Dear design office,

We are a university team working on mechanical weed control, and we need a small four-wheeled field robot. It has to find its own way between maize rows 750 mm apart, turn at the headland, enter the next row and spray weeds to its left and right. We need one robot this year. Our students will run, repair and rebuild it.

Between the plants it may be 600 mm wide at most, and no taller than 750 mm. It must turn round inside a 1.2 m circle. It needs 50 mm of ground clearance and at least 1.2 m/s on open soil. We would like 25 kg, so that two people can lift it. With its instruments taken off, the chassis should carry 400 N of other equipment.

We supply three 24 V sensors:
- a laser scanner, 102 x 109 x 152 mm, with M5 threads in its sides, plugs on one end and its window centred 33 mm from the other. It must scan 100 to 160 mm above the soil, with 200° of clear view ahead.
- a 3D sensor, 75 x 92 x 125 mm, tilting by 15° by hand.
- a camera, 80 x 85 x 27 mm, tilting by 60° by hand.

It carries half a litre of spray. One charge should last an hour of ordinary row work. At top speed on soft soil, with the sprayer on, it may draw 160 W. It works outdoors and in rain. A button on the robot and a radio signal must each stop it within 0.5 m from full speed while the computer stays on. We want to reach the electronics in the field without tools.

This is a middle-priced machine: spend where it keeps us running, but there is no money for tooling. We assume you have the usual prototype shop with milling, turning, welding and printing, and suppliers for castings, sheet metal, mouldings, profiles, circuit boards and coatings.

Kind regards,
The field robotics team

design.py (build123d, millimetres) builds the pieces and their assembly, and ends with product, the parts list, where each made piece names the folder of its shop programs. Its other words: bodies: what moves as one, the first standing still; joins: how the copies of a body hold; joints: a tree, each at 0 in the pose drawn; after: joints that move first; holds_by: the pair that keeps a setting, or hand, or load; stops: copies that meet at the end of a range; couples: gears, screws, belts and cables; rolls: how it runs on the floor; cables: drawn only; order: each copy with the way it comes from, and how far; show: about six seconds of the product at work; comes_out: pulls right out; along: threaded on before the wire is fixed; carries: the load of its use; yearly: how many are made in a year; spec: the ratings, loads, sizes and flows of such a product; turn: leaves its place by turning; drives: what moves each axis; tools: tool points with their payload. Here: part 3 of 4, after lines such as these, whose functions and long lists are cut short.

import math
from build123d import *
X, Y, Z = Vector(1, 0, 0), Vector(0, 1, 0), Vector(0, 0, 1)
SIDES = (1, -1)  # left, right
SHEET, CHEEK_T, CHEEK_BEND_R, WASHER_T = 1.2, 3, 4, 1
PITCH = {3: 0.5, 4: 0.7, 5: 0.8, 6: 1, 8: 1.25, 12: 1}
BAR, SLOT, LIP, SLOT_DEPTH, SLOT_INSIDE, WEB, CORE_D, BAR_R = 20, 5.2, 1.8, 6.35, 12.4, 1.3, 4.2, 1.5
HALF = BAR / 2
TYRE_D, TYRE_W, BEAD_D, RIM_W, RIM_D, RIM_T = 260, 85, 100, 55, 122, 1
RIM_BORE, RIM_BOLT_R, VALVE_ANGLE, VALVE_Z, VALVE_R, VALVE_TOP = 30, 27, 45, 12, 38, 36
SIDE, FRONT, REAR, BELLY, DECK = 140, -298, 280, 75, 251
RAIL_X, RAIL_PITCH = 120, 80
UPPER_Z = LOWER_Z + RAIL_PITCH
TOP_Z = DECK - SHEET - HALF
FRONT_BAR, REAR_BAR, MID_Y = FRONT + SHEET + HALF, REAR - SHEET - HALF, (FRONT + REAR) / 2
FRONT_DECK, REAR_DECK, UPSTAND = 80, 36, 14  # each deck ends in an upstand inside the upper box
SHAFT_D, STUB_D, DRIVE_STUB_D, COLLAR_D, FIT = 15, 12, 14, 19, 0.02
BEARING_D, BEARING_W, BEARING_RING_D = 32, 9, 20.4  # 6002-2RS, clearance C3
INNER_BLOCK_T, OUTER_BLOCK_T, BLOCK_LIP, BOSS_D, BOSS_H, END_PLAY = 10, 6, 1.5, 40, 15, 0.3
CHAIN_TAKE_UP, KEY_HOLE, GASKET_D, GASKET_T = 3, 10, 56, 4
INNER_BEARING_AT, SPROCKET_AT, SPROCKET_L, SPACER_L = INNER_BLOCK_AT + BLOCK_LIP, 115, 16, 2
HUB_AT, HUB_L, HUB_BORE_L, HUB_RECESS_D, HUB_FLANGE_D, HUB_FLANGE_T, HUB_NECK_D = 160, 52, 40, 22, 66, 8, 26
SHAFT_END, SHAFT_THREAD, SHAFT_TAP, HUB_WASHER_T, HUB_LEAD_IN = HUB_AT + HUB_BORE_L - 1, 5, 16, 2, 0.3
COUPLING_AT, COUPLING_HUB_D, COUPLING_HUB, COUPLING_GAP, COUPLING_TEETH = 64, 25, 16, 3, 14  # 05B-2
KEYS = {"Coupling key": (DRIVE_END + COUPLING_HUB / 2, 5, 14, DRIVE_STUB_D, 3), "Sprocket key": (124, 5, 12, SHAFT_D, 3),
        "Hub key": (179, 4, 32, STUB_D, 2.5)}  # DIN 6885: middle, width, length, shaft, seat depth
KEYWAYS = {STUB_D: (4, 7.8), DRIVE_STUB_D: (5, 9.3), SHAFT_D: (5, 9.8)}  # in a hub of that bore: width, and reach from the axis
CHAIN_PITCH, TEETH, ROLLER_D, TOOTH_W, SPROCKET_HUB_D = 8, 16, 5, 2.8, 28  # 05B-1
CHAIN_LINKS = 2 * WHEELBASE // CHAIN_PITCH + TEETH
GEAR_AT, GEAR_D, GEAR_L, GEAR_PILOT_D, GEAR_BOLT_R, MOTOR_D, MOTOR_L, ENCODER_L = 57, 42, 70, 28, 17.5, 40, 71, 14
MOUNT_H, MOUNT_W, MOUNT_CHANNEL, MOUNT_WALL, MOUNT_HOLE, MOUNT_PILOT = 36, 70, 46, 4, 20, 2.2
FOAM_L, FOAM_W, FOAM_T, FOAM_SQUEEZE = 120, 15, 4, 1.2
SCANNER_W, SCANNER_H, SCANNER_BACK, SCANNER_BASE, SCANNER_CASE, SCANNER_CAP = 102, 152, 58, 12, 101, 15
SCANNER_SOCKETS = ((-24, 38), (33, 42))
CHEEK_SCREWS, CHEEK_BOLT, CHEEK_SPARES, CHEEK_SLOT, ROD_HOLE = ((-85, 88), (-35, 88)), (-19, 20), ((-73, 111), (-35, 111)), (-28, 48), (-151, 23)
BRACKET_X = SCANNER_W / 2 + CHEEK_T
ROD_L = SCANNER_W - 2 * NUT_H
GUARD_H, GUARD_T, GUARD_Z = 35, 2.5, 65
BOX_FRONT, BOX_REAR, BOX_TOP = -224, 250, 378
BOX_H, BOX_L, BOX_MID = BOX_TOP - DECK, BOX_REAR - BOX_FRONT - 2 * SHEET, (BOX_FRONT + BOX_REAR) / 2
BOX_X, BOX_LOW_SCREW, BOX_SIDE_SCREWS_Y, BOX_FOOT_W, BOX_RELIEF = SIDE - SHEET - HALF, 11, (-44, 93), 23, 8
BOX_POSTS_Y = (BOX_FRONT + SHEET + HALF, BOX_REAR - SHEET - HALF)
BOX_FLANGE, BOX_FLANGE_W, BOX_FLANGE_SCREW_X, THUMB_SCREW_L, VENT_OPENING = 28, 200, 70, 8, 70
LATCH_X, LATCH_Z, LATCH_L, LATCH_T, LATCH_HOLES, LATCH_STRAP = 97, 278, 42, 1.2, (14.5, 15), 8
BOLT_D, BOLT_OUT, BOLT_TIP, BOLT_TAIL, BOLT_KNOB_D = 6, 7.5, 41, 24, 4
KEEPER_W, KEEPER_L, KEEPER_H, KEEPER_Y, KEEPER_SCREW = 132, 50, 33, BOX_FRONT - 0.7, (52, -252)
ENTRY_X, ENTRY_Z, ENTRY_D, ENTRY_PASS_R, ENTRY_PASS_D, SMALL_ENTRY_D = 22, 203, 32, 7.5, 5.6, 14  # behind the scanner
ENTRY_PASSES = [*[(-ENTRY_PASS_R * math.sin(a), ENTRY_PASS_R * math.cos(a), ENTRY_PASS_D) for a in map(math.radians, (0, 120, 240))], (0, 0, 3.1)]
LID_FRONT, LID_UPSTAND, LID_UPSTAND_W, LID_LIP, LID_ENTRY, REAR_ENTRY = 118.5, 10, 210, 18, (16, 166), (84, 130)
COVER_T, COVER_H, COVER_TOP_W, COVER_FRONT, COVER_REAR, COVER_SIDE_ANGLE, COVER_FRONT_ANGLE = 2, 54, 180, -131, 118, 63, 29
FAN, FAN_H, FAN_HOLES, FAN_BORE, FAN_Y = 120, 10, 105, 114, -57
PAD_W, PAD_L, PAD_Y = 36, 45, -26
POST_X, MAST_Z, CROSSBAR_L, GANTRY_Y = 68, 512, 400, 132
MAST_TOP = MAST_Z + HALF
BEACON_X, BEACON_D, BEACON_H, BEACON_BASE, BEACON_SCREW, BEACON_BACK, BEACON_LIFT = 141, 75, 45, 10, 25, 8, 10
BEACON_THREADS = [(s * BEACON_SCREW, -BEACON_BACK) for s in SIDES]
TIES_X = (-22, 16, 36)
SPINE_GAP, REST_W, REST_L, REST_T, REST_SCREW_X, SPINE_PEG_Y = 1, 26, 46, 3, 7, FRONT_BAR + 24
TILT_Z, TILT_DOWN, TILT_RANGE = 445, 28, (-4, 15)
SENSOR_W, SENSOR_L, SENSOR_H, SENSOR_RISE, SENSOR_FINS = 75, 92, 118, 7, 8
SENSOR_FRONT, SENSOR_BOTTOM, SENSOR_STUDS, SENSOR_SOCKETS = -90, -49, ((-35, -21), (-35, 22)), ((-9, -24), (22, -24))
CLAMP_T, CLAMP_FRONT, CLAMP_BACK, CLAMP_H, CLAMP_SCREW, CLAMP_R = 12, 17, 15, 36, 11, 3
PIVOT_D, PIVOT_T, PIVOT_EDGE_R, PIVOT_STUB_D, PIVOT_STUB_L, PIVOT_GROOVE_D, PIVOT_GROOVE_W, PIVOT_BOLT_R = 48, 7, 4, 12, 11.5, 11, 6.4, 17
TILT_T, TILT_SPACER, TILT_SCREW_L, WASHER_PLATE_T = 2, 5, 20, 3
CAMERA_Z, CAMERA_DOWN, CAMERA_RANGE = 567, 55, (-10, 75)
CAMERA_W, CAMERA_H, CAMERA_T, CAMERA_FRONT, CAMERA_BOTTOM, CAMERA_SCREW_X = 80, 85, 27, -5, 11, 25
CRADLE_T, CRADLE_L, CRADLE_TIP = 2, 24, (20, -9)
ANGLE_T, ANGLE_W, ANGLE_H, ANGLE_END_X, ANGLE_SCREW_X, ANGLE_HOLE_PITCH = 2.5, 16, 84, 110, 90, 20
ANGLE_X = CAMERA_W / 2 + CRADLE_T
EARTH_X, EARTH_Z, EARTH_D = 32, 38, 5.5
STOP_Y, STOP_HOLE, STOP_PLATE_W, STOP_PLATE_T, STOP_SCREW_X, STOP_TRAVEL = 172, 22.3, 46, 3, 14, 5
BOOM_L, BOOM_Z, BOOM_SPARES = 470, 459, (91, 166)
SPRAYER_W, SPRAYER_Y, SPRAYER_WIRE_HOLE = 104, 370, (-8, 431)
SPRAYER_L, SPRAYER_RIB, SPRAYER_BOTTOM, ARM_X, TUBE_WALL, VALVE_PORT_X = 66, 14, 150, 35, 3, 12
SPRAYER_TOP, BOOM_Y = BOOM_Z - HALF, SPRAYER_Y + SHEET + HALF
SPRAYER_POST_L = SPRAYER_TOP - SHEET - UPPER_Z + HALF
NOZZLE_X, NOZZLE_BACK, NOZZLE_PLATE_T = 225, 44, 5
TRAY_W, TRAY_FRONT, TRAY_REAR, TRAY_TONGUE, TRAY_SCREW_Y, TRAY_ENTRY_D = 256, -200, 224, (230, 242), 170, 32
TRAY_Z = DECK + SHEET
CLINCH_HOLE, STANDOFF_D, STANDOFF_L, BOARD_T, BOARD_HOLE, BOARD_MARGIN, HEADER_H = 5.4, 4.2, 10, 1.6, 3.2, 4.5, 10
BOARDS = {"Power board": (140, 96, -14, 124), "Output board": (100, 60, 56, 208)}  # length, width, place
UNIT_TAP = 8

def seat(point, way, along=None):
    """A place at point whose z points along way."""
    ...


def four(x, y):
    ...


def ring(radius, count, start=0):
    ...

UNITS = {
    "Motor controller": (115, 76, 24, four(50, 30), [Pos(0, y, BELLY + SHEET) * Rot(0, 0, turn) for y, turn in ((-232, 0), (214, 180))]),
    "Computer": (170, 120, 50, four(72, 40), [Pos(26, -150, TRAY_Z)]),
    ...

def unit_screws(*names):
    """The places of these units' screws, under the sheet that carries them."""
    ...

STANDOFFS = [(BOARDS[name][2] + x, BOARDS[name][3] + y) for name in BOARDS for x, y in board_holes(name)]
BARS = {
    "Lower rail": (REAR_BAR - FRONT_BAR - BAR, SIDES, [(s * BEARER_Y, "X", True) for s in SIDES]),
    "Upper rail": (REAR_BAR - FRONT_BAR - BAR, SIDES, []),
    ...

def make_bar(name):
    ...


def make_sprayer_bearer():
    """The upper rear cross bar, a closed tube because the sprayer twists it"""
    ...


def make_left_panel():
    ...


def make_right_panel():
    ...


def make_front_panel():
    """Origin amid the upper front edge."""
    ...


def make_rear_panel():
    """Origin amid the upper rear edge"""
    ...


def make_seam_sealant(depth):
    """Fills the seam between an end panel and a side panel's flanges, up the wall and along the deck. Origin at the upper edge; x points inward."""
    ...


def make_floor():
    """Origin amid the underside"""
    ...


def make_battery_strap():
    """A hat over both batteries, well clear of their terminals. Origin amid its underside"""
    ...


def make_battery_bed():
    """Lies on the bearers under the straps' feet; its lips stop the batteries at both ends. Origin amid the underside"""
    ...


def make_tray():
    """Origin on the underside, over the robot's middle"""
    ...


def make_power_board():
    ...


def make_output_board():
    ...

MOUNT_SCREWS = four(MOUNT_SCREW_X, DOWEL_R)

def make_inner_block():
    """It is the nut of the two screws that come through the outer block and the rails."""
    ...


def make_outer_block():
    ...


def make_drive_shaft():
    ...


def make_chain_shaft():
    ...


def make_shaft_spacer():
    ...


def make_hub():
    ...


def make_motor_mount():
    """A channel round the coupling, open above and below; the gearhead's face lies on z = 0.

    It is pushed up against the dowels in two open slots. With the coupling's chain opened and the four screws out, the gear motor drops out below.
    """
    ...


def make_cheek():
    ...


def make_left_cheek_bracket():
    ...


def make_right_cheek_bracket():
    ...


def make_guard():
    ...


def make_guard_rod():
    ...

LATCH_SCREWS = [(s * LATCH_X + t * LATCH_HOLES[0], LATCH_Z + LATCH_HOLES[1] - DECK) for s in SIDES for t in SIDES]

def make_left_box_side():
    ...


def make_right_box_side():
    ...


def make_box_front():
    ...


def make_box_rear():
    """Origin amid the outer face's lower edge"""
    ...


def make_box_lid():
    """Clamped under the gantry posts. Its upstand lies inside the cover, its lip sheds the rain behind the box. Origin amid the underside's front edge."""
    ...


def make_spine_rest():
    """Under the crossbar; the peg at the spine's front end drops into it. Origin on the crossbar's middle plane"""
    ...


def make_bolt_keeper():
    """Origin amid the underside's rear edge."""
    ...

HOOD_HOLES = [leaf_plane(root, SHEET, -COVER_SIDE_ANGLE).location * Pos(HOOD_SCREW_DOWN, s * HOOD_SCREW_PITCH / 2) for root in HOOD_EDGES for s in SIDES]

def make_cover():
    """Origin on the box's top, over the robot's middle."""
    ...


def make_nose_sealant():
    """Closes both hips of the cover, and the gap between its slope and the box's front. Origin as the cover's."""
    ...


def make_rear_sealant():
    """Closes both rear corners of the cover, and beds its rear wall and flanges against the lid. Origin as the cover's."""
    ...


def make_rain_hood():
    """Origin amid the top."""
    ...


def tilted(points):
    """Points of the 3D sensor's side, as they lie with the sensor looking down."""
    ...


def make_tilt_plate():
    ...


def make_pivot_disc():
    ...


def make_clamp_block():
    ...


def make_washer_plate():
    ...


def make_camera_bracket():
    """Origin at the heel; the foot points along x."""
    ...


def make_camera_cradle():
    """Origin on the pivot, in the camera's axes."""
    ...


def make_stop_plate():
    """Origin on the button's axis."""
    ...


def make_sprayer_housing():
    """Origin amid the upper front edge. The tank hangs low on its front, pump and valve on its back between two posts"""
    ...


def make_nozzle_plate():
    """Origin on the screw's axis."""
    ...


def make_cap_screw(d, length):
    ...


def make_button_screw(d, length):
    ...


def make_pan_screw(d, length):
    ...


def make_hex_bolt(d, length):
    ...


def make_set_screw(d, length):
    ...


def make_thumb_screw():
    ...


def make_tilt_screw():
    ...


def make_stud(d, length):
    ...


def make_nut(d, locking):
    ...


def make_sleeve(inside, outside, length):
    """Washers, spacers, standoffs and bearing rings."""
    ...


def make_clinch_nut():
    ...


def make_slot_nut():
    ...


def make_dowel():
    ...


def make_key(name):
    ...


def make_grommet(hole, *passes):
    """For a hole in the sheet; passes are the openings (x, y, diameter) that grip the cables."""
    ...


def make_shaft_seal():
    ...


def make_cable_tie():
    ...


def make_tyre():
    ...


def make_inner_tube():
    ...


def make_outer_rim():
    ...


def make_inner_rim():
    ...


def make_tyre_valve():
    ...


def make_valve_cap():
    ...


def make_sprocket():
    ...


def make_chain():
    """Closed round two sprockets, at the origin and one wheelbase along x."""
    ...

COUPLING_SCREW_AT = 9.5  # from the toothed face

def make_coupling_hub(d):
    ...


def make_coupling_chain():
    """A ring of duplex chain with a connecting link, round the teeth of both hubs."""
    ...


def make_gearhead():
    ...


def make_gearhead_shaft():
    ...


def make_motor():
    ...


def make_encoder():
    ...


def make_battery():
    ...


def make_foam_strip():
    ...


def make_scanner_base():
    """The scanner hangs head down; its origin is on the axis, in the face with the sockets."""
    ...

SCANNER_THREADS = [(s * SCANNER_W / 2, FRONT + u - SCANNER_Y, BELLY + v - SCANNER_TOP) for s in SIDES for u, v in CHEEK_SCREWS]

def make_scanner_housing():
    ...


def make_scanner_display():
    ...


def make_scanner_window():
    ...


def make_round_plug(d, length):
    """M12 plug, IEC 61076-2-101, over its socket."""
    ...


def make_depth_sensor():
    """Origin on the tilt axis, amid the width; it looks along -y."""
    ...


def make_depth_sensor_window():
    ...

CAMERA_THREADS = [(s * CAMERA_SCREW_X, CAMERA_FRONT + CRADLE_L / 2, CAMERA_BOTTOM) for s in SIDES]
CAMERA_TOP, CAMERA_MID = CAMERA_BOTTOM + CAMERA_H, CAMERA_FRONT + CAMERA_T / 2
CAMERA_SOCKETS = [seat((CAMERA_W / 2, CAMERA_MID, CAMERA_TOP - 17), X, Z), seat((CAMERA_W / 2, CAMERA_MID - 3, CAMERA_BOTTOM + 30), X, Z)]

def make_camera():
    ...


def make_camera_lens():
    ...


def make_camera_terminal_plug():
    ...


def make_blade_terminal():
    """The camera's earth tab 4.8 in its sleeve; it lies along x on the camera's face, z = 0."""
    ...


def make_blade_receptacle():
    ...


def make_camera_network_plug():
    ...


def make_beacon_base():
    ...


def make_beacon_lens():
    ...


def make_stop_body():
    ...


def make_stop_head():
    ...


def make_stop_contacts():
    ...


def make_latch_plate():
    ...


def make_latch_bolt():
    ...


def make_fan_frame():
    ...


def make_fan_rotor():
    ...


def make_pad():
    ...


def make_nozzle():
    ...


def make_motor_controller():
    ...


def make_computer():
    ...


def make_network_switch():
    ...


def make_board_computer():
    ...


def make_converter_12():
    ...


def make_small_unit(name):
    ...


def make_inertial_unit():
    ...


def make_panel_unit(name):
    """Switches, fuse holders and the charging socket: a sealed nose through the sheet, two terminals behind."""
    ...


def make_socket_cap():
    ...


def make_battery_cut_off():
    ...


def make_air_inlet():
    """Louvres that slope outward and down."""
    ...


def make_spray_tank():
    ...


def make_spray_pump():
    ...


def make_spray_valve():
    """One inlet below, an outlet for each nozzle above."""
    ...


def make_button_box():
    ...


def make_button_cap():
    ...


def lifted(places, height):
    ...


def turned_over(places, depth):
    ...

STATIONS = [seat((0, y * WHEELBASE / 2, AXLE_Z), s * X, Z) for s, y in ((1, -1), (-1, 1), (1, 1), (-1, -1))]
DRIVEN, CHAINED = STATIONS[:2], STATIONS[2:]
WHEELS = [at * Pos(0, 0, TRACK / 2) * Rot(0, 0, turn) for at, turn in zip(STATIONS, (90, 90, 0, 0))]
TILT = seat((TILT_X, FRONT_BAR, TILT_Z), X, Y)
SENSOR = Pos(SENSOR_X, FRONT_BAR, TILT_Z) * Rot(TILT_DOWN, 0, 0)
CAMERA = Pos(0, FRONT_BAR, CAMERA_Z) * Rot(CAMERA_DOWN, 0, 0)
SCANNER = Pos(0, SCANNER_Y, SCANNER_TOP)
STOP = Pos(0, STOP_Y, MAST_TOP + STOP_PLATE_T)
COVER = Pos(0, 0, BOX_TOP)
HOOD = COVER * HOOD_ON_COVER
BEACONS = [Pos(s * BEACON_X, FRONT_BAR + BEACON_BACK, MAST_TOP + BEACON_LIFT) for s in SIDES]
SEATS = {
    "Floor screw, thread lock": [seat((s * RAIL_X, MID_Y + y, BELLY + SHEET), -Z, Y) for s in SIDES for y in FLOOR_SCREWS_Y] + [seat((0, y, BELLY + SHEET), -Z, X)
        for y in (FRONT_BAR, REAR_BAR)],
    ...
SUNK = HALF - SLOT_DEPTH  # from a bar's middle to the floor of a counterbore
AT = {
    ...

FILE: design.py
    "Gearhead": lifted(DRIVEN, GEAR_AT),
    "Gearhead shaft": lifted(DRIVEN, GEAR_AT),
    "Drive motor": lifted(DRIVEN, GEAR_AT - GEAR_L),
    "Motor encoder": lifted(DRIVEN, GEAR_AT - GEAR_L - MOTOR_L),
    "Gearhead screw, thread lock": [at * Pos(x, y, GEAR_AT + MOUNT_WALL) for at in DRIVEN for x, y in ring(GEAR_BOLT_R, 4, 45)],
    "Mount screw, thread lock": [at * seat((x, y, GEAR_AT), -Z) for at in DRIVEN for x, y in MOUNT_SCREWS],
    "Hub": lifted(STATIONS, HUB_AT),
    "Hub washer": lifted(STATIONS, HUB_AT + HUB_BORE_L),
    "Hub screw, thread lock": lifted(STATIONS, HUB_AT + HUB_BORE_L + HUB_WASHER_T),  # tightened to 3.5 N m, which the hub's face bears
    "Tyre": WHEELS,
    "Inner tube": WHEELS,
    "Outer rim": WHEELS,
    "Inner rim": turned_over(WHEELS, 0),
    "Tyre valve": [at * Rot(0, 0, VALVE_ANGLE) for at in WHEELS],
    "Valve cap": [at * Rot(0, 0, VALVE_ANGLE) for at in WHEELS],
    "Rim bolt, thread lock": [at * Pos(x, y, RIM_T) for at in WHEELS for x, y in ring(RIM_BOLT_R, 4)],
    # scanner and guard
    "Left cheek bracket": [Pos(BRACKET_X, FRONT, BELLY)],
    "Right cheek bracket": [Pos(-BRACKET_X, FRONT, BELLY)],
    "Cheek": [seat((x, FRONT, BELLY), X, Y) for x in (SCANNER_W / 2, -BRACKET_X)],
    **{name: [SCANNER] for name in ("Laser scanner base", "Laser scanner housing", "Laser scanner display", "Laser scanner window")},
    "Scanner supply plug": [SCANNER * Pos(*SCANNER_SOCKETS[0])],
    "Sensor plug": [SCANNER * Pos(*SCANNER_SOCKETS[1])] + [SENSOR * seat((x, y, SENSOR_BOTTOM), -Z) for x, y in SENSOR_SOCKETS],
    "Scanner front screw, thread lock": [seat((s * BRACKET_X, FRONT + CHEEK_SCREWS[0][0], BELLY + CHEEK_SCREWS[0][1]), s * X) for s in SIDES],
    "Scanner rear screw": [seat((s * (BRACKET_X + CHEEK_T), FRONT + CHEEK_SCREWS[1][0], BELLY + CHEEK_SCREWS[1][1]), s * X) for s in SIDES],
    "Cheek bolt": [seat((s * (BRACKET_X + CHEEK_T), FRONT + CHEEK_BOLT[0], BELLY + CHEEK_BOLT[1]), s * X) for s in SIDES],
    "Cheek nut": [seat((s * SCANNER_W / 2, FRONT + CHEEK_BOLT[0], BELLY + CHEEK_BOLT[1]), -s * X) for s in SIDES],
    "Guard rod": [seat((0, FRONT + ROD_HOLE[0], BELLY + ROD_HOLE[1]), X)],
    "Rod nut": [seat((s * ROD_L / 2, FRONT + ROD_HOLE[0], BELLY + ROD_HOLE[1]), s * X) for s in SIDES],
    "Rod screw": [seat((s * BRACKET_X, FRONT + ROD_HOLE[0], BELLY + ROD_HOLE[1]), s * X) for s in SIDES],
    "Guard": [Pos(0, FRONT - CHEEK_T - GUARD_T / 2, GUARD_Z)],
    # tray and electronics
    "Tray": [Pos(0, 0, DECK)],
    "Tray nut": [seat((x, y, DECK - SHEET), -Z) for x, y in four(RAIL_X, TRAY_SCREW_Y)],
    "Tray screw": [Pos(x, y, TRAY_Z) for x, y in four(RAIL_X, TRAY_SCREW_Y)],
    "Standoff": [Pos(x, y, DECK) for x, y in STANDOFFS],
    **{name: [Pos(x, y, DECK + STANDOFF_L)] for name, (_, _, x, y) in BOARDS.items()},
    "Board screw": [Pos(x, y, DECK + STANDOFF_L + BOARD_T) for x, y in STANDOFFS],
    **{name: unit[4] for name, unit in UNITS.items()},
    "Unit screw": unit_screws(*UNITS),
    "Socket cap": UNITS["Charging socket"][4],
    # upper box
    "Box rail": [seat((s * BOX_X, BOX_MID, BOX_TOP - HALF), Y, -Z) for s in SIDES],
    "Box post": [Pos(s * BOX_X, y, (DECK + BOX_TOP - BAR) / 2) for s in SIDES for y in BOX_POSTS_Y],
    "Left box side": [seat((SIDE - SHEET, BOX_MID, DECK), X, Y)],
    "Right box side": [seat((-SIDE, BOX_MID, DECK), X, Y)],
    "Box front": [seat((0, BOX_FRONT + SHEET, DECK), -Y, X)],
    "Box rear": [Pos(0, BOX_REAR, DECK)],
    "Box end screw, thread lock": [seat((s * BOX_X, y, BOX_TOP - HALF), t * Y) for s in SIDES for y, t in ((BOX_FRONT, -1), (BOX_REAR + SHEET, 1))],
    "Box flange nut": [seat((s * BOX_FLANGE_SCREW_X, REAR_BAR, DECK - SHEET), -Z) for s in SIDES],
    "Thumb screw": [Pos(s * BOX_FLANGE_SCREW_X, REAR_BAR, DECK + SHEET) for s in SIDES],
    "Box peg screw, thread lock": [seat((s * BOX_X, BOX_POSTS_Y[0], DECK), -Z) for s in SIDES],
    "Box side washer": lifted(SEATS["Box side screw, thread lock"], SHEET),
    "Box lid": [Pos(0, LID_FRONT, BOX_TOP)],
    "Bolt keeper": [Pos(0, KEEPER_Y, DECK)],
    "Keeper screw": [Pos(s * KEEPER_SCREW[0], KEEPER_SCREW[1], DECK + SHEET) for s in SIDES],
    "Keeper nut": [seat((s * KEEPER_SCREW[0], KEEPER_SCREW[1], DECK - SHEET), -Z) for s in SIDES],
    "Barrel bolt plate": [seat((s * LATCH_X, BOX_FRONT, LATCH_Z), -Y, X) for s in SIDES],
    "Barrel bolt": [seat((s * LATCH_X, BOX_FRONT - BOLT_OUT, LATCH_Z), -s * X, -Z) for s in SIDES],
    "Latch screw, thread lock": [seat((x, BOX_FRONT - LATCH_T, DECK + z), -Y) for x, z in LATCH_SCREWS],
    "Latch nut": [seat((x, BOX_FRONT + SHEET, DECK + z), Y) for x, z in LATCH_SCREWS],
    **{name: [COVER] for name in ("Clear cover", "Nose sealant", "Rear sealant")},
    "Cover washer": lifted(SEATS["Cover screw"], COVER_T),
    "Fan frame": [COVER * Pos(0, FAN_Y, COVER_H)],
    "Fan rotor": [COVER * Pos(0, FAN_Y, COVER_H)],
    "Fan screw": [COVER * seat((x, FAN_Y + y, COVER_H - COVER_T), -Z) for x, y in four(FAN_HOLES / 2, FAN_HOLES / 2)],
    "Rain hood": [HOOD],
    "Hood washer": lifted([HOOD * at for at in HOOD_HOLES], SHEET),
    "Hood screw": lifted([HOOD * at for at in HOOD_HOLES], SHEET + 0.8),
    "Hood nut": turned_over([HOOD * at for at in HOOD_HOLES], COVER_T),
    "Hook-and-loop pad": [HOOD * Pos(0, PAD_Y - FAN_Y, 0)],
    # mast and gantry
    "Mast post": [Pos(-POST_X, FRONT_BAR, (MAST_Z - HALF + DECK) / 2)],
    "Sensor post": [Pos(POST_X, FRONT_BAR, (MAST_Z - HALF + DECK) / 2)],
    "Post foot screw": [seat((s * POST_X, FRONT_BAR, TOP_Z - SUNK), -Z) for s in SIDES],
    "Crossbar": [seat((0, FRONT_BAR, MAST_Z), -X, -Z)],
    "Post head screw": [Pos(s * POST_X, FRONT_BAR, MAST_TOP + ANGLE_T) for s in SIDES],
    "Spine": [seat((0, (FRONT_BAR + SPINE_GAP + GANTRY_Y) / 2, MAST_Z), Y, X)],
    "Spine screw": [seat((0, GANTRY_Y + SUNK, MAST_Z), Y)],
    "Spine rest": [Pos(0, FRONT_BAR, MAST_Z - HALF - REST_T)],
    "Gantry post": [Pos(s * BOX_X, GANTRY_Y, (MAST_Z - HALF + BOX_TOP + SHEET) / 2) for s in SIDES],
    "Gantry bar": [seat((0, GANTRY_Y, MAST_Z), -X, Z)],
    "Gantry screw": [seat((s * BOX_X, GANTRY_Y, z + t * SUNK), t * Z) for z, t in ((BOX_TOP - HALF, -1), (MAST_Z, 1)) for s in SIDES],
    "Cable tie": [seat((x, FRONT_BAR, MAST_Z), X, Y) for x in TIES_X],
    "Beacon base": BEACONS,
    "Amber beacon lens": BEACONS[:1],
    "Blue beacon lens": BEACONS[1:],
    "Beacon spacer": [at * Pos(x, y, -BEACON_LIFT) for at in BEACONS for x, y in BEACON_THREADS],
    "Beacon screw": [at * seat((x, y, -BEACON_LIFT - HALF - SUNK), -Z) for at in BEACONS for x, y in BEACON_THREADS],
    "Stop plate": [Pos(0, STOP_Y, MAST_TOP)],
    "Emergency stop body": [STOP],
    "Emergency stop button": [STOP],
    "Emergency stop nut": [STOP * Pos(0, 0, -STOP_PLATE_T - 6)],
    "Emergency stop contacts": [STOP * Pos(0, 0, -13)],
    # 3D sensor and camera
    "Clamp block": lifted([TILT], TILT_T + PIVOT_T),
    "Washer plate": [seat((POST_X + HALF, FRONT_BAR, TILT_Z), X, Y)],
    **{name: [seat((POST_X + HALF + WASHER_PLATE_T + lift, FRONT_BAR, TILT_Z + s * CLAMP_SCREW), X) for s in SIDES]
       for name, lift in (("Clamp block washer", 0), ("Clamp block screw", WASHER_T))},
    "Tilt screw": [TILT * seat((-PIVOT_GROOVE_D / 2 - TILT_SCREW_L, 0, TILT_T + PIVOT_T + CLAMP_T / 2), -X)],
    "Pivot disc": lifted([TILT], TILT_T),
    "Tilt plate": [TILT],
    "Pivot disc screw, thread lock": [TILT * seat(p, -Z) for p in ring(PIVOT_BOLT_R, 3)],
    "Sensor spacer": [TILT * Pos(x, y, -TILT_SPACER) for x, y in tilted(SENSOR_STUDS)],
    "Sensor stud": [TILT * Pos(x, y, 25 - 8 - TILT_SPACER) for x, y in tilted(SENSOR_STUDS)],
    "Sensor washer": [TILT * Pos(x, y, TILT_T) for x, y in tilted(SENSOR_STUDS)],
    "Sensor nut": [TILT * Pos(x, y, TILT_T + 1) for x, y in tilted(SENSOR_STUDS)],
    "3D sensor": [SENSOR],
    "3D sensor window": [SENSOR],
    "Camera bracket": [seat((s * ANGLE_X, FRONT_BAR, MAST_TOP), Z, s * X) for s in SIDES],
    "Camera cradle": [CAMERA],
    "Camera": [CAMERA],
    "Camera lens": [CAMERA * seat((0, CAMERA_FRONT, CAMERA_TOP - 19), -Y)],
    "Camera terminal plug": [CAMERA * CAMERA_SOCKETS[0]],
    "Camera network plug": [CAMERA * CAMERA_SOCKETS[1]],
    **{name: [CAMERA * seat((EARTH_X, CAMERA_FRONT, EARTH_Z), -Y, X)] for name in ("Blade terminal", "Blade receptacle")},
    "Camera screw, thread lock": [CAMERA * seat((x, y, z - CRADLE_T), -Z) for x, y, z in CAMERA_THREADS],
    "Camera pivot screw": [seat((s * (ANGLE_X + ANGLE_T), FRONT_BAR, CAMERA_Z), s * X) for s in SIDES],
    "Camera pivot nut": [seat((s * CAMERA_W / 2, FRONT_BAR, CAMERA_Z), -s * X) for s in SIDES],
    # sprayer
    "Sprayer arm": [seat((s * ARM_X, (REAR + SPRAYER_Y) / 2, UPPER_Z), Y, X) for s in SIDES],
    "Arm root screw, thread lock": [seat((s * ARM_X, REAR - SHEET - TUBE_WALL, UPPER_Z), -Y) for s in SIDES],
    "Sprayer post": [seat((s * ARM_X, BOOM_Y, SPRAYER_TOP - SHEET - SPRAYER_POST_L / 2), Z, Y) for s in SIDES],
    "Arm end screw, thread lock": [seat((s * ARM_X, BOOM_Y + SUNK, UPPER_Z), Y) for s in SIDES],
    "Boom screw, thread lock": [Pos(s * ARM_X, BOOM_Y, BOOM_Z + SUNK) for s in SIDES],
    "Sprayer housing": [Pos(0, SPRAYER_Y, SPRAYER_TOP)],
    "Sprayer button": lifted(UNITS["Sprayer button box"][4], UNITS["Sprayer button box"][2] + 10),
    "Boom": [seat((0, BOOM_Y, BOOM_Z), X, Z)],
    "Nozzle plate": [Pos(s * NOZZLE_X, BOOM_Y, SPRAYER_TOP - NOZZLE_PLATE_T) for s in SIDES],
    "Spray nozzle": [Pos(s * NOZZLE_X, BOOM_Y + NOZZLE_BACK, SPRAYER_TOP) for s in SIDES],
}
GRIPS = {"Strap screw, thread lock": 2 * SHEET, "Box side screw, thread lock": SHEET + WASHER_T, "Bracket screw, thread lock": SHEET + CHEEK_T,
         "Spine rest screw, thread lock": REST_T, "Spine peg screw, thread lock": 0,
         "Guard screw": SHEET + CHEEK_T + GUARD_T, "Cover screw": COVER_T + 1.2, "Camera bracket screw, thread lock": ANGLE_T,
         "Stop plate screw, thread lock": STOP_PLATE_T, "Nozzle plate screw": NOZZLE_PLATE_T}
AT |= {name: lifted(seats, GRIPS.get(name, SHEET)) for name, seats in SEATS.items()}


def placed(piece, name):
    return [at * piece for at in AT[name]]


if __name__ == "__main__":
    assembly = Compound(children=[
        *placed(make_bar("Lower rail"), "Lower rail"),  # Lower rail
        *placed(make_bar("Upper rail"), "Upper rail"),  # Upper rail
        *placed(make_bar("Cross bar"), "Cross bar"),  # Cross bar
        *placed(make_bar("Mast bearer"), "Mast bearer"),  # Mast bearer
        *placed(make_sprayer_bearer(), "Sprayer bearer"),  # Sprayer bearer
        *placed(make_bar("Battery bearer"), "Battery bearer"),  # Battery bearer
        *placed(make_cap_screw(5, 25), "Bearer screw"),  # Bearer screw
        *placed(make_button_screw(5, 35), "Low corner screw"),  # Low corner screw
        *placed(make_cap_screw(5, 35), "Corner screw"),  # Corner screw
        *placed(make_sleeve(5.3, 10, WASHER_T), "Corner washer"),  # Corner washer
        *placed(make_slot_nut(), "Slot nut"),  # Slot nut
        *placed(make_left_panel(), "Left panel"),  # Left panel
        *placed(make_right_panel(), "Right panel"),  # Right panel
        *placed(make_front_panel(), "Front panel"),  # Front panel
        *placed(make_rear_panel(), "Rear panel"),  # Rear panel
        *placed(make_seam_sealant(FRONT_DECK), "Front seam sealant"),  # Front seam sealant
        *placed(make_seam_sealant(REAR_DECK), "Rear seam sealant"),  # Rear seam sealant
        *placed(make_floor(), "Floor"),  # Floor
        *placed(make_grommet(ENTRY_D, *ENTRY_PASSES), "Entry grommet"),  # Entry grommet
        *placed(make_grommet(TRAY_ENTRY_D, (0, 0, 27)), "Tray grommet"),  # Tray grommet
        *placed(make_grommet(SMALL_ENTRY_D, (0, 0, 6.4)), "Small grommet"),  # Small grommet
        *placed(make_battery_bed(), "Battery bed"),  # Battery bed
        *placed(make_battery(), "Battery"),  # Battery
        *placed(make_battery_strap(), "Battery strap"),  # Battery strap
        *placed(make_foam_strip(), "Foam strip"),  # Foam strip
        *placed(make_inner_block(), "Inner bearing block"),  # Inner bearing block
        *placed(make_outer_block(), "Outer bearing block"),  # Outer bearing block
        *placed(make_dowel(), "Dowel"),  # Dowel
        *placed(make_sleeve(BEARING_RING_D + 0.1, BEARING_D, BEARING_W), "Bearing outer ring"),  # Bearing outer ring
        *placed(make_sleeve(SHAFT_D, BEARING_RING_D, BEARING_W), "Bearing inner ring"),  # Bearing inner ring
        *placed(make_shaft_seal(), "Shaft seal"),  # Shaft seal
        *placed(make_sleeve(BOSS_D, GASKET_D, GASKET_T), "Axle gasket"),  # Axle gasket
        *placed(make_grommet(KEY_HOLE), "Blanking plug"),  # Blanking plug
        *placed(make_drive_shaft(), "Drive shaft"),  # Drive shaft
        *placed(make_chain_shaft(), "Chain shaft"),  # Chain shaft
        *placed(make_key("Coupling key"), "Coupling key"),  # Coupling key
        *placed(make_key("Sprocket key"), "Sprocket key"),  # Sprocket key
        *placed(make_key("Hub key"), "Hub key"),  # Hub key

        *placed(make_sprocket(), "Sprocket"),  # Sprocket
        *placed(make_set_screw(4, 5), "Sprocket set screw, thread lock"),  # Sprocket set screw, thread lock
        *placed(make_shaft_spacer(), "Shaft spacer"),  # Shaft spacer
        *placed(make_chain(), "Roller chain"),  # Roller chain
        *placed(make_coupling_hub(STUB_D), "Motor coupling hub"),  # Motor coupling hub
        *placed(make_coupling_chain(), "Coupling chain"),  # Coupling chain
        *placed(make_coupling_hub(DRIVE_STUB_D), "Wheel coupling hub"),  # Wheel coupling hub
        *placed(make_set_screw(4, 4), "Coupling set screw, thread lock"),  # Coupling set screw, thread lock
        *placed(make_motor_mount(), "Motor mount"),  # Motor mount
        *placed(make_gearhead(), "Gearhead"),  # Gearhead
        *placed(make_gearhead_shaft(), "Gearhead shaft"),  # Gearhead shaft
        *placed(make_motor(), "Drive motor"),  # Drive motor
        *placed(make_encoder(), "Motor encoder"),  # Motor encoder
        *placed(make_button_screw(4, 10), "Gearhead screw, thread lock"),  # Gearhead screw, thread lock
        *placed(make_cap_screw(4, 50), "Mount screw, thread lock"),  # Mount screw, thread lock
        *placed(make_hub(), "Hub"),  # Hub
        *placed(make_sleeve(5.3, 15, HUB_WASHER_T), "Hub washer"),  # Hub washer
        *placed(make_cap_screw(SHAFT_THREAD, 16), "Hub screw, thread lock"),  # Hub screw, thread lock
        *placed(make_tyre(), "Tyre"),  # Tyre
        *placed(make_inner_tube(), "Inner tube"),  # Inner tube
        *placed(make_outer_rim(), "Outer rim"),  # Outer rim
        *placed(make_inner_rim(), "Inner rim"),  # Inner rim
        *placed(make_tyre_valve(), "Tyre valve"),  # Tyre valve
        *placed(make_valve_cap(), "Valve cap"),  # Valve cap
        *placed(make_hex_bolt(6, 10), "Rim bolt, thread lock"),  # Rim bolt, thread lock
        *placed(make_left_cheek_bracket(), "Left cheek bracket"),  # Left cheek bracket
        *placed(make_right_cheek_bracket(), "Right cheek bracket"),  # Right cheek bracket
        *placed(make_cheek(), "Cheek"),  # Cheek
        *placed(make_scanner_base(), "Laser scanner base"),  # Laser scanner base
        *placed(make_scanner_housing(), "Laser scanner housing"),  # Laser scanner housing
        *placed(make_scanner_display(), "Laser scanner display"),  # Laser scanner display
        *placed(make_scanner_window(), "Laser scanner window"),  # Laser scanner window
        *placed(make_round_plug(17, 26), "Scanner supply plug"),  # Scanner supply plug
        *placed(make_round_plug(16, 46), "Sensor plug"),  # Sensor plug
        *placed(make_cap_screw(5, 10), "Scanner front screw, thread lock"),  # Scanner front screw, thread lock
        *placed(make_cap_screw(5, 12), "Scanner rear screw"),  # Scanner rear screw
        *placed(make_cap_screw(5, 16), "Cheek bolt"),  # Cheek bolt
        *placed(make_nut(5, True), "Cheek nut"),  # Cheek nut
        *placed(make_guard_rod(), "Guard rod"),  # Guard rod
        *placed(make_nut(5, False), "Rod nut"),  # Rod nut
        *placed(make_cap_screw(5, 20), "Rod screw"),  # Rod screw
        *placed(make_guard(), "Guard"),  # Guard
        *placed(make_tray(), "Tray"),  # Tray
        *placed(make_clinch_nut(), "Tray nut"),  # Tray nut
        *placed(make_thumb_screw(), "Tray screw"),  # Tray screw
        *placed(make_sleeve(3, STANDOFF_D, STANDOFF_L), "Standoff"),  # Standoff
        *placed(make_power_board(), "Power board"),  # Power board
        *placed(make_output_board(), "Output board"),  # Output board
        *placed(make_pan_screw(3, 6), "Board screw"),  # Board screw
        *placed(make_motor_controller(), "Motor controller"),  # Motor controller
        *placed(make_computer(), "Computer"),  # Computer
        *placed(make_network_switch(), "Network switch"),  # Network switch
        *placed(make_board_computer(), "Board computer"),  # Board computer
        *placed(make_converter_12(), "Converter 12 V"),  # Converter 12 V
        *placed(make_small_unit("Radio stop receiver"), "Radio stop receiver"),  # Radio stop receiver
        *placed(make_small_unit("Converter 5 V"), "Converter 5 V"),  # Converter 5 V
        *placed(make_inertial_unit(), "Inertial unit"),  # Inertial unit
        *placed(make_panel_unit("Main switch"), "Main switch"),  # Main switch
        *placed(make_panel_unit("Main fuse holder"), "Main fuse holder"),  # Main fuse holder
        *placed(make_panel_unit("Charging socket"), "Charging socket"),  # Charging socket
        *placed(make_socket_cap(), "Socket cap"),  # Socket cap
        *placed(make_panel_unit("Charging fuse holder"), "Charging fuse holder"),  # Charging fuse holder
        *placed(make_battery_cut_off(), "Battery cut-off"),  # Battery cut-off
        *placed(make_panel_unit("Start button"), "Start button"),  # Start button
        *placed(make_air_inlet(), "Air inlet"),  # Air inlet
        *placed(make_spray_tank(), "Spray tank"),  # Spray tank
        *placed(make_spray_pump(), "Spray pump"),  # Spray pump
        *placed(make_spray_valve(), "Spray valve"),  # Spray valve
        *placed(make_button_box(), "Sprayer button box"),  # Sprayer button box
        *placed(make_button_screw(4, 8), "Unit screw"),  # Unit screw
        *placed(make_bar("Box rail"), "Box rail"),  # Box rail
        *placed(make_bar("Box post"), "Box post"),  # Box post
        *placed(make_left_box_side(), "Left box side"),  # Left box side
        *placed(make_right_box_side(), "Right box side"),  # Right box side
        *placed(make_box_front(), "Box front"),  # Box front
        *placed(make_box_rear(), "Box rear"),  # Box rear
        *placed(make_pan_screw(5, 12), "Box end screw, thread lock"),  # Box end screw, thread lock
        *placed(make_clinch_nut(), "Box flange nut"),  # Box flange nut
        *placed(make_thumb_screw(), "Thumb screw"),  # Thumb screw
        *placed(make_cap_screw(5, 10), "Box peg screw, thread lock"),  # Box peg screw, thread lock
        *placed(make_sleeve(5.3, 10, WASHER_T), "Box side washer"),  # Box side washer
        *placed(make_box_lid(), "Box lid"),  # Box lid
        *placed(make_bolt_keeper(), "Bolt keeper"),  # Bolt keeper
        *placed(make_cap_screw(5, 10), "Keeper screw"),  # Keeper screw
        *placed(make_nut(5, True), "Keeper nut"),  # Keeper nut
        *placed(make_latch_plate(), "Barrel bolt plate"),  # Barrel bolt plate
        *placed(make_latch_bolt(), "Barrel bolt"),  # Barrel bolt
        *placed(make_pan_screw(4, 6), "Latch screw, thread lock"),  # Latch screw, thread lock
        *placed(make_clinch_nut(), "Latch nut"),  # Latch nut
        *placed(make_cover(), "Clear cover"),  # Clear cover
        *placed(make_nose_sealant(), "Nose sealant"),  # Nose sealant
        *placed(make_rear_sealant(), "Rear sealant"),  # Rear sealant
        *placed(make_sleeve(5.3, 15, 1.2), "Cover washer"),  # Cover washer
        *placed(make_fan_frame(), "Fan frame"),  # Fan frame
        *placed(make_fan_rotor(), "Fan rotor"),  # Fan rotor
        *placed(make_button_screw(4, 10), "Fan screw"),  # Fan screw
        *placed(make_rain_hood(), "Rain hood"),  # Rain hood
        *placed(make_sleeve(4.3, 9, 0.8), "Hood washer"),  # Hood washer
        *placed(make_pan_screw(4, 10), "Hood screw"),  # Hood screw
        *placed(make_nut(4, True), "Hood nut"),  # Hood nut
        *placed(make_pad(), "Hook-and-loop pad"),  # Hook-and-loop pad
        *placed(make_bar("Mast post"), "Mast post"),  # Mast post
        *placed(make_bar("Sensor post"), "Sensor post"),  # Sensor post
        *placed(make_cap_screw(5, 25), "Post foot screw"),  # Post foot screw
        *placed(make_bar("Crossbar"), "Crossbar"),  # Crossbar
        *placed(make_cap_screw(5, 35), "Post head screw"),  # Post head screw
        *placed(make_bar("Spine"), "Spine"),  # Spine
        *placed(make_cap_screw(5, 25), "Spine screw"),  # Spine screw
        *placed(make_spine_rest(), "Spine rest"),  # Spine rest
        *placed(make_cap_screw(5, 8), "Spine rest screw, thread lock"),  # Spine rest screw, thread lock
        *placed(make_cap_screw(5, 6), "Spine peg screw, thread lock"),  # Spine peg screw, thread lock
        *placed(make_bar("Gantry post"), "Gantry post"),  # Gantry post
        *placed(make_bar("Gantry bar"), "Gantry bar"),  # Gantry bar
        *placed(make_cap_screw(5, 25), "Gantry screw"),  # Gantry screw
        *placed(make_cable_tie(), "Cable tie"),  # Cable tie
        *placed(make_beacon_base(), "Beacon base"),  # Beacon base
        *placed(make_beacon_lens(), "Amber beacon lens"),  # Amber beacon lens
        *placed(make_beacon_lens(), "Blue beacon lens"),  # Blue beacon lens
        *placed(make_sleeve(5.3, 10, BEACON_LIFT), "Beacon spacer"),  # Beacon spacer
        *placed(make_cap_screw(5, 30), "Beacon screw"),  # Beacon screw
        *placed(make_stop_plate(), "Stop plate"),  # Stop plate
        *placed(make_stop_body(), "Emergency stop body"),  # Emergency stop body
        *placed(make_stop_head(), "Emergency stop button"),  # Emergency stop button
        *placed(make_sleeve(22, 29, 6), "Emergency stop nut"),  # Emergency stop nut
        *placed(make_stop_contacts(), "Emergency stop contacts"),  # Emergency stop contacts
        *placed(make_clamp_block(), "Clamp block"),  # Clamp block
        *placed(make_washer_plate(), "Washer plate"),  # Washer plate
        *placed(make_cap_screw(5, 30), "Clamp block screw"),  # Clamp block screw
        *placed(make_sleeve(5.3, 10, WASHER_T), "Clamp block washer"),  # Clamp block washer
        *placed(make_tilt_screw(), "Tilt screw"),  # Tilt screw
        *placed(make_pivot_disc(), "Pivot disc"),  # Pivot disc
        *placed(make_tilt_plate(), "Tilt plate"),  # Tilt plate
        *placed(make_button_screw(4, 8), "Pivot disc screw, thread lock"),  # Pivot disc screw, thread lock
        *placed(make_sleeve(5.3, 10, TILT_SPACER), "Sensor spacer"),  # Sensor spacer
        *placed(make_stud(5, 25), "Sensor stud"),  # Sensor stud
        *placed(make_sleeve(5.3, 10, 1), "Sensor washer"),  # Sensor washer
        *placed(make_nut(5, False), "Sensor nut"),  # Sensor nut
        *placed(make_depth_sensor(), "3D sensor"),  # 3D sensor
        *placed(make_depth_sensor_window(), "3D sensor window"),  # 3D sensor window
        *placed(make_camera_bracket(), "Camera bracket"),  # Camera bracket
        *placed(make_camera_cradle(), "Camera cradle"),  # Camera cradle
        *placed(make_camera(), "Camera"),  # Camera
        *placed(make_camera_lens(), "Camera lens"),  # Camera lens
        *placed(make_camera_terminal_plug(), "Camera terminal plug"),  # Camera terminal plug
        *placed(make_camera_network_plug(), "Camera network plug"),  # Camera network plug
        *placed(make_blade_terminal(), "Blade terminal"),  # Blade terminal
        *placed(make_blade_receptacle(), "Blade receptacle"),  # Blade receptacle
        *placed(make_pan_screw(3, 6), "Camera screw, thread lock"),  # Camera screw, thread lock
        *placed(make_cap_screw(5, 12), "Camera pivot screw"),  # Camera pivot screw
        *placed(make_nut(5, True), "Camera pivot nut"),  # Camera pivot nut
        *placed(make_bar("Sprayer arm"), "Sprayer arm"),  # Sprayer arm
        *placed(make_cap_screw(5, 16), "Arm root screw, thread lock"),  # Arm root screw, thread lock
        *placed(make_bar("Sprayer post"), "Sprayer post"),  # Sprayer post
        *placed(make_cap_screw(5, 25), "Arm end screw, thread lock"),  # Arm end screw, thread lock
        *placed(make_cap_screw(5, 25), "Boom screw, thread lock"),  # Boom screw, thread lock
        *placed(make_sprayer_housing(), "Sprayer housing"),  # Sprayer housing
        *placed(make_button_cap(), "Sprayer button"),  # Sprayer button
        *placed(make_bar("Boom"), "Boom"),  # Boom
        *placed(make_nozzle_plate(), "Nozzle plate"),  # Nozzle plate
        *placed(make_nozzle(), "Spray nozzle"),  # Spray nozzle
        *placed(make_button_screw(5, 30), "Outer block screw, thread lock"),  # Outer block screw, thread lock
        *placed(make_button_screw(5, 6), "Floor screw, thread lock"),  # Floor screw, thread lock
        *placed(make_cap_screw(5, 8), "Strap screw, thread lock"),  # Strap screw, thread lock
        *placed(make_cap_screw(5, 10), "Bracket screw, thread lock"),  # Bracket screw, thread lock
        *placed(make_cap_screw(5, 12), "Guard screw"),  # Guard screw
        *placed(make_cap_screw(5, 6), "Rear panel screw, thread lock"),  # Rear panel screw, thread lock
        *placed(make_button_screw(5, 6), "Top corner screw, thread lock"),  # Top corner screw, thread lock
        *placed(make_cap_screw(5, 8), "Box side screw, thread lock"),  # Box side screw, thread lock
        *placed(make_pan_screw(5, 6), "Box post screw, thread lock"),  # Box post screw, thread lock
        *placed(make_button_screw(5, 8), "Cover screw"),  # Cover screw
        *placed(make_cap_screw(5, 8), "Camera bracket screw, thread lock"),  # Camera bracket screw, thread lock
        *placed(make_cap_screw(5, 8), "Stop plate screw, thread lock"),  # Stop plate screw, thread lock
        *placed(make_cap_screw(5, 10), "Nozzle plate screw"),  # Nozzle plate screw
    ])


# ---------------------------------------------------------------- the product

MADE = {  # material and finish
    ("aluminium 6063-T6", "anodised aluminium"): ["Lower rail", "Upper rail", "Cross bar", "Mast bearer", "Battery bearer", "Mast post", "Sensor post",
        "Crossbar", "Spine", "Box rail", "Box post", "Gantry post", "Gantry bar", "Sprayer arm", "Sprayer post", "Boom"],
    ("aluminium 5052-H32", "aluminium"): ["Left panel", "Right panel", "Front panel", "Rear panel", "Floor", "Battery strap", "Tray", "Cheek",
        "Left cheek bracket", "Right cheek bracket", "Left box side", "Right box side", "Box rear", "Box lid", "Bolt keeper", "Rain hood", "Camera cradle",
        "Stop plate", "Sprayer housing", "Nozzle plate", "Battery bed", "Spine rest"],
    ("aluminium 6063-T6", "aluminium"): ["Sprayer bearer"],
    ("galvanised steel DX51D", "zinc steel"): ["Box front", "Tilt plate"],
    ("structural steel S355", "zinc steel"): ["Guard"],
    ("mild steel S235", "yellow zinc steel"): ["Camera bracket", "Washer plate"],
    ("PC", "clear"): ["Clear cover"],
    ("aluminium 6061-T6", "aluminium"): ["Inner bearing block", "Outer bearing block", "Hub", "Motor mount", "Guard rod", "Pivot disc"],
    ("steel C45", "zinc steel"): ["Drive shaft", "Chain shaft"],
    ("stainless steel 303", "stainless steel"): ["Shaft spacer"],
    ("mild steel S235", "dark grey paint"): ["Clamp block"],
    ("FR4", "green plastic"): ["Power board", "Output board"],
}
STANDARD = {
    "ISO4762 M5x25": ["Bearer screw", "Post foot screw", "Spine screw", "Gantry screw", "Boom screw, thread lock", "Arm end screw, thread lock"],
    "ISO4762 M5x35": ["Corner screw", "Post head screw"],
    "ISO4762 M5x30": ["Beacon screw", "Clamp block screw"],
    "ISO4762 M5x10": ["Box peg screw, thread lock", "Bracket screw, thread lock", "Scanner front screw, thread lock", "Nozzle plate screw", "Keeper screw"],
    "ISO4762 M5x8": ["Camera bracket screw, thread lock", "Stop plate screw, thread lock", "Spine rest screw, thread lock", "Strap screw, thread lock",
                     "Box side screw, thread lock"],
    "ISO4762 M5x12": ["Guard screw", "Scanner rear screw", "Camera pivot screw"],
    "ISO4762 M5x16": ["Cheek bolt", "Arm root screw, thread lock", "Hub screw, thread lock"],
    "ISO4762 M5x20": ["Rod screw"],
    "ISO4762 M5x6": ["Rear panel screw, thread lock", "Spine peg screw, thread lock"],
    "ISO7380 M5x6": ["Floor screw, thread lock", "Top corner screw, thread lock"],
    "ISO7380 M5x35": ["Low corner screw"],
    "ISO7380 M5x8": ["Cover screw"],
    "ISO7380 M5x30": ["Outer block screw, thread lock"],
    "ISO7045 M5x6": ["Box post screw, thread lock"],
    "ISO7045 M5x12": ["Box end screw, thread lock"],
    "ISO4762 M4x50": ["Mount screw, thread lock"],
    "ISO7380 M4x8": ["Unit screw", "Pivot disc screw, thread lock"],
    "ISO7380 M4x10": ["Gearhead screw, thread lock", "Fan screw"],
    "ISO7045 M4x10": ["Hood screw"],
    "ISO7045 M4x6": ["Latch screw, thread lock"],
    "ISO7045 M3x6": ["Board screw", "Camera screw, thread lock"],
    "ISO4017 M6x10": ["Rim bolt, thread lock"],
    "ISO4026 M4x5": ["Sprocket set screw, thread lock"],
    "ISO4026 M4x4": ["Coupling set screw, thread lock"],
    "ROD M5x25": ["Sensor stud"],
    "ISO7040 M5": ["Cheek nut", "Keeper nut", "Camera pivot nut"],
    "ISO10511 M4": ["Hood nut"],
    "ISO4032 M5": ["Rod nut", "Sensor nut"],
    "ISO7089 M4": ["Hood washer"],
    "ISO7089 M5": ["Sensor washer", "Corner washer", "Box side washer", "Clamp block washer"],
    "STANDOFF M3x10": ["Standoff"],
    "CLINCH M4": ["Tray nut", "Box flange nut", "Latch nut"],
    "ISO2338 5x40": ["Dowel"],
    "BEARING 6002": ["Bearing inner ring", "Bearing outer ring"],
}


def thread(d, point, way, depth, male=False, pitch=None):
    return {"male": male, "d": d, "pitch": pitch or PITCH[d], "from": list(Vector(point)), "to": list(Vector(point) + way * depth)}


def bought(name, material, finish, grams, *threads):
    return {"bought": name, "material": material, "finish": finish, "grams": grams, **({"threads": list(threads)} if threads else {})}


def cased(piece, name, material, finish, grams):
    return {piece: bought(name, material, finish, grams, *[thread(4, p, Z, UNIT_TAP) for p in UNITS[piece][3]])}


SPECIAL = {"Bearing inner ring": {"finish": "steel", "grams": 8}, "Bearing outer ring": {"finish": "steel", "grams": 22},  # a 6002 weighs 30 g
           "Unit screw": {"finish": "stainless steel"}}  # not magnetic, for the compass
WHEEL = "pneumatic wheel 3.00-4 with inner tube on a rim of two welded steel halves, 260 x 85, block tread"
GEAR_MOTOR = "planetary gear motor 42 mm, 24 V 150 W, 74:1, 103 rpm, 9.6 N m, with optical encoder of 500 pulses and suppression"
COUPLING = f"roller chain coupling 05B-2, {COUPLING_TEETH} teeth, steel hubs, bores {STUB_D} and {DRIVE_STUB_D} with keyways, 30 N m"
LASER = "2D laser scanner 270 degrees, 20 m, Ethernet, 24 V 8 W"
DEPTH = "time-of-flight 3D sensor, Ethernet, 24 V 16 W"
SMART_CAMERA = "smart colour camera, Ethernet, 24 V 3 W"
BEACON = "LED beacon 75 mm with two M5 inserts, 12 V 2 W"
STOP_BUTTON = "low mushroom emergency stop with yellow collar, for a 22 hole, latching, 1 NC, 24 V 3 A"
BARREL_BOLT = "barrel bolt 42 x 40, bolt 6, with a notch for the knob at each end, yellow zinc steel"
BOX_FAN = "fan 120 x 10 with finger guard, 12 V 2 W"
CHARGING_SOCKET = "charging socket with sealing cap, 3 poles, keyed, 24 V 10 A"
SEALANT = "polyurethane sealant for plastic glazing, UV-proof, as a bead"
BUTTON_BOX = "latching push button in a surface box, 1 NC, 12 V 3 A"
BOUGHT = {
    "Slot nut": bought("T-slot nut for profile, slot 5, M5, drop-in with ball, steel", "mild steel", "zinc steel", 2.2, thread(5, Z * 0.8, -Z, 4.5)),
    "Cover washer": bought("large washer DIN 9021 M5", "stainless steel", "stainless steel", 1.4),
    "Hub washer": bought("thick washer DIN 7349 M5", "steel", "zinc steel", 2.4),
    **{name: bought("knurled thumb screw DIN 464 M4 x 8 with locking patch", "stainless steel 303", "stainless steel", 8,
                    thread(4, (0, 0, 0), -Z, THUMB_SCREW_L, True)) for name in ("Thumb screw", "Tray screw")},
    "Tilt screw": bought("flat knurled thumb screw DIN 653 M6 x 20", "stainless steel 303", "stainless steel", 22,
                         thread(6, (0, 0, 0), -Z, TILT_SCREW_L, True)),
    **{name: bought(SEALANT, "polyurethane rubber", "white plastic", grams)
       for name, grams in (("Nose sealant", 4), ("Rear sealant", 4), ("Front seam sealant", 0.3), ("Rear seam sealant", 0.3))},
    "Beacon spacer": bought("spacer sleeve 5.3 x 10 x 10", "aluminium", "aluminium", 1.5),
    "Sensor spacer": bought("spacer sleeve 5.3 x 10 x 5", "aluminium", "aluminium", 0.8),
    **{name: bought(f"parallel key DIN6885 A {w} x {w} x {length}, steel C45", "steel C45", "steel", round(w * w * length * 0.0073, 1))
       for name, (_, w, length, _, _) in KEYS.items()},
    "Shaft seal": bought("rotary shaft seal 15 x 26 x 7, type A, nbr", "rubber NBR", "black rubber", 4),
    "Entry grommet": bought("slit rubber grommet with four openings, for a 32 mm hole, 1.2 mm panel", "rubber EPDM", "black rubber", 4),
    "Tray grommet": bought("rubber grommet for a 32 mm hole, 1.2 mm panel", "rubber EPDM", "black rubber", 2),
    "Small grommet": bought("slit rubber grommet for a 14 mm hole, 1.2 mm panel", "rubber EPDM", "black rubber", 1),
    "Blanking plug": bought("rubber blanking plug for a 10 mm hole, 1.2 mm panel", "rubber EPDM", "black rubber", 0.6),
    "Axle gasket": bought(f"cellular rubber ring {BOSS_D} x {GASKET_D} x {GASKET_T}", "foam", "black rubber", 0.7),
    "Cable tie": bought("cable tie 3.6 x 100", "PA6", "white plastic", 0.5),
    "Hook-and-loop pad": bought("self-adhesive hook-and-loop pad 36 x 45", "fabric", "black fabric", 1),
    "Tyre": bought(WHEEL, "rubber NR", "black rubber", 640),
    "Inner tube": bought(WHEEL, "butyl rubber", "black rubber", 120),
    "Outer rim": bought(WHEEL, "steel", "zinc steel", 145),
    "Inner rim": bought(WHEEL, "steel", "zinc steel", 145),
    "Tyre valve": bought(WHEEL, "brass", "brass", 8, thread(7, (VALVE_R, 0, VALVE_TOP), -Z, 3, True, 0.8)),
    "Valve cap": bought(WHEEL, "PP", "black plastic", 0.5, thread(7, (VALVE_R, 0, VALVE_TOP), -Z, 3, False, 0.8)),
    "Sprocket": bought("sprocket 05B-1, 16 teeth, bore 15, keyway 5", "steel C45", "steel", 66,
                       thread(4, (SPROCKET_HUB_D / 2, 0, KEYS["Sprocket key"][0] - SPROCKET_AT), -X, 4.2)),
    "Roller chain": bought(f"roller chain 05B-1, simplex, {CHAIN_LINKS} pitches", "steel", "grey steel", 140),
    **{name: bought(COUPLING, "steel C45", "steel", grams, thread(4, (COUPLING_HUB_D / 2, 0, COUPLING_SCREW_AT), -X, COUPLING_HUB_D / 2 - KEYWAYS[d][1]))
       for name, d, grams in (("Motor coupling hub", STUB_D, 55), ("Wheel coupling hub", DRIVE_STUB_D, 50))},
    "Coupling chain": bought(COUPLING, "steel", "grey steel", 38),
    "Gearhead": bought(GEAR_MOTOR, "steel", "steel", 425, *[thread(4, p, -Z, 10) for p in ring(GEAR_BOLT_R, 4, 45)]),
    "Gearhead shaft": bought(GEAR_MOTOR, "steel", "steel", 35),
    "Drive motor": bought(GEAR_MOTOR, "steel", "blackened steel", 480),
    "Motor encoder": bought(GEAR_MOTOR, "PC", "black plastic", 15),
    "Battery": bought("sealed lead-acid battery 12 V 7.2 Ah", "ABS", "dark grey plastic", 2300),
    "Foam strip": bought(f"self-adhesive cellular rubber strip {FOAM_W} x {FOAM_T}, {FOAM_L} long", "foam", "black rubber", 1),
    "Laser scanner base": bought(LASER, "aluminium", "black paint", 200, *[thread(12, p, Z, 8, True) for p in SCANNER_SOCKETS]),
    "Laser scanner housing": bought(LASER, "aluminium", "#1596e0 paint", 740, *[thread(5, p, -X * math.copysign(1, p[0]), 9) for p in SCANNER_THREADS]),
    "Laser scanner display": bought(LASER, "PC", "light grey plastic", 5),
    "Laser scanner window": bought(LASER, "PC", "black plastic", 155),
    "Scanner supply plug": bought("M12 cable plug, A-coded, metal", "brass", "nickel", 18, thread(12, (0, 0, 0), Z, 8)),
    "Sensor plug": bought("M12 cable plug, coded, moulded", "PA6", "black plastic", 16, thread(12, (0, 0, 0), Z, 8)),
    "3D sensor": bought(DEPTH, "aluminium", "black paint", 800, *[thread(5, (SENSOR_W / 2, y, z), -X, 9) for y, z in SENSOR_STUDS],
                        *[thread(12, (x, y, SENSOR_BOTTOM), -Z, 8, True) for x, y in SENSOR_SOCKETS]),
    "3D sensor window": bought(DEPTH, "acrylic", "black plastic", 10),
    "Camera": bought(SMART_CAMERA, "aluminium", "aluminium", 150, *[thread(3, p, Z, 6) for p in CAMERA_THREADS]),
    "Camera lens": bought(SMART_CAMERA, "glass", "black plastic", 5),
    "Camera terminal plug": bought("terminal plug, 12 ways, keyed", "PA6", "#4fae7c plastic", 8),
    "Camera network plug": bought("RJ45 plug with boot", "PC", "black plastic", 4),
    "Blade terminal": bought("insulated blade terminal 4.8", "PA6", "red plastic", 0.6),
    "Blade receptacle": bought("insulated blade receptacle 4.8", "PA6", "blue plastic", 0.8),
    "Beacon base": bought(BEACON, "ABS", "black plastic", 45, *[thread(5, p, Z, BEACON_BASE - 2) for p in BEACON_THREADS]),
    "Amber beacon lens": bought(BEACON, "PC", "#f5a000 plastic", 28),
    "Blue beacon lens": bought(BEACON, "PC", "#1468e6 plastic", 28),
    "Emergency stop body": bought(STOP_BUTTON, "PA6", "yellow plastic", 14, thread(22, -Z * 0.5, -Z, 12.5, True, 1.5)),
    "Emergency stop button": bought(STOP_BUTTON, "PA6", "red plastic", 9),
    "Emergency stop nut": bought(STOP_BUTTON, "PA6", "grey plastic", 4, thread(22, (0, 0, 0), Z, 6, False, 1.5)),
    "Emergency stop contacts": bought(STOP_BUTTON, "PA6", "black plastic", 28),
    "Barrel bolt plate": bought(BARREL_BOLT, "steel", "yellow zinc steel", 18),
    "Barrel bolt": bought(BARREL_BOLT, "steel", "yellow zinc steel", 16),
    "Fan frame": bought(BOX_FAN, "PBT-GF30", "black plastic", 50, *[thread(4, p, Z, FAN_H) for p in four(FAN_HOLES / 2, FAN_HOLES / 2)]),
    "Fan rotor": bought(BOX_FAN, "PBT-GF30", "black plastic", 25),
    "Spray nozzle": bought("spray nozzle M8 with push-in port for 6 mm hose", "acetal (POM)", "red plastic", 3, thread(8, (0, 0, 0), -Z, NOZZLE_PLATE_T, True)),
    **cased("Motor controller", "servo controller for brushed motors, 24 V, 10 A, 30 A peak, encoder input, USB, keyed plugs", "aluminium", "black paint", 210),
    **cased("Computer", "fanless computer with solid-state disk, 12 V 25 W", "aluminium", "dark grey paint", 750),
    **cased("Network switch", "Ethernet switch, 5 ports, 12 V 2 W", "ABS", "grey plastic", 90),
    **cased("Board computer", "single-board computer in its case, 5 V 4 W", "ABS", "black plastic", 75),
    **cased("Converter 12 V", "DC converter 24 V to 12 V, 60 W, fused", "aluminium", "aluminium", 130),
    **cased("Converter 5 V", "DC converter 24 V to 5 V, 15 W, fused", "ABS", "black plastic", 40),
    **cased("Radio stop receiver", "radio stop receiver with relay contact, 24 V 1 W", "ABS", "grey plastic", 35),
    **cased("Inertial unit", "inertial unit with compass, USB, 5 V 0.5 W", "aluminium", "grey paint", 50),
    **cased("Main switch", "battery main switch 24 V 50 A", "PA6", "black plastic", 55),
    **cased("Main fuse holder", "panel fuse holder with fuse 25 A", "PA6", "black plastic", 25),
    **cased("Charging socket", CHARGING_SOCKET, "zinc", "nickel", 25),
    "Socket cap": bought(CHARGING_SOCKET, "rubber EPDM", "black rubber", 2),
    **cased("Charging fuse holder", "panel fuse holder with fuse 7.5 A", "PA6", "black plastic", 25),
    **cased("Battery cut-off", "deep-discharge cut-off with warning buzzer, 24 V 30 A, opens under 21 V", "ABS", "blue plastic", 70),
    **cased("Start button", "sealed push button, momentary, 1 NO, 24 V 3 A", "PA6", "green plastic", 20),
    **cased("Air inlet", "louvred air inlet 92 x 92 with filter mat, IP54", "ASA", "light grey plastic", 45),
    **cased("Spray tank", "tank 0.5 l with vented cap and bottom outlet", "HDPE", "white plastic", 80),
    **cased("Spray pump", "diaphragm pump 12 V 6 W, 2 bar", "PA6", "black plastic", 100),
    **cased("Spray valve", "double solenoid valve, one inlet, two outlets, normally shut, 12 V 3 W each", "PA6", "black plastic", 85),
    **cased("Sprayer button box", BUTTON_BOX, "ABS", "#46506a plastic", 30),
    "Sprayer button": bought(BUTTON_BOX, "ABS", "red plastic", 3),
}


# ---- copies, chosen by their places

def every(point):
    return True


def copies(*names, where=every):
    return [f"{name}-{k}" for name in names for k, at in enumerate(AT[name], 1) if where(at.position)]


def at_station(k):
    side, axle = Plane(STATIONS[k]).z_dir.X, STATIONS[k].position.Y
    return lambda p: p.X * side > 0 and p.Y * axle > 0


def on_side(s):
    return lambda p: p.X * s > 0


def at_end(s):
    return lambda p: p.Y * s > 0


def in_box(p):
    return p.Z > DECK + HALF and FRONT_BAR + HALF < p.Y < REAR_BAR


def poured(*names):
    return [{"put": [copy], "in_place": "poured"} for copy in copies(*names)]


def put(items, way=None, travel=60):
    return {"put": items, **({"from": list(way), "travel": travel} if way else {})}


def along_axis(*names, where=every, travel=40, only=None):
    """Screws, nuts and the like, each put in along its own axis: one step for each direction."""
    steps = {}
    for name in names:
        for k, at in enumerate(AT[name], 1):
            if where(at.position) and (only is None or k in only):
                steps.setdefault((name, *(round(v, 4) + 0 for v in Plane(at).z_dir)), []).append(f"{name}-{k}")
    return [put(items, way[1:], travel) for way, items in steps.items()]


def group(name, steps, way=None, travel=60):
    """Built aside, then put in as one."""
    return [{"group": name, "steps": steps}, put(["@" + name], way, travel)]


def loaded(name, k, way=None, travel=60):
    """A bar, with its slot nuts slid in from the end."""
    at, length = AT[name][k - 1], BARS[name][0]

    def in_slot(point):
        p = Plane(at).to_local_coords(point)
        return max(abs(p.X), abs(p.Y)) < HALF and abs(p.Z) < length / 2

    nuts = copies("Slot nut", where=in_slot)
    if not nuts:
        return [put([f"{name}-{k}"], way, travel)]
    return group(f"{name.lower()} {k}", [put([f"{name}-{k}"]), put(nuts, Plane(at).z_dir, length + 10)], way, travel)


def unit(name, k=1, travel=40):
    """A bought unit and its screws."""
    screws = {tuple(round(v, 2) for v in (AT[name][k - 1] * Pos(x, y, -SHEET)).position) for x, y in UNITS[name][3]}
    items = [f"{name}-{k}", *{"Sprayer button box": ["Sprayer button-1"]}.get(name, [])]
    return [put(items, Plane(AT[name][k - 1]).z_dir, travel), *along_axis("Unit screw", where=lambda p: tuple(round(v, 2) for v in p) in screws, travel=12)]


SHAFTS = copies("Drive shaft", "Chain shaft")
WHEEL_NAMES = ["front left wheel", "rear right wheel", "rear left wheel", "front right wheel"]
WHEEL_UNIT = ("Tyre", "Inner tube", "Outer rim", "Inner rim", "Tyre valve", "Valve cap")
GEAR_UNIT = ("Gearhead", "Gearhead shaft", "Drive motor", "Motor encoder")
COUPLING_UNIT = ("Motor coupling hub", "Coupling chain", "Wheel coupling hub")
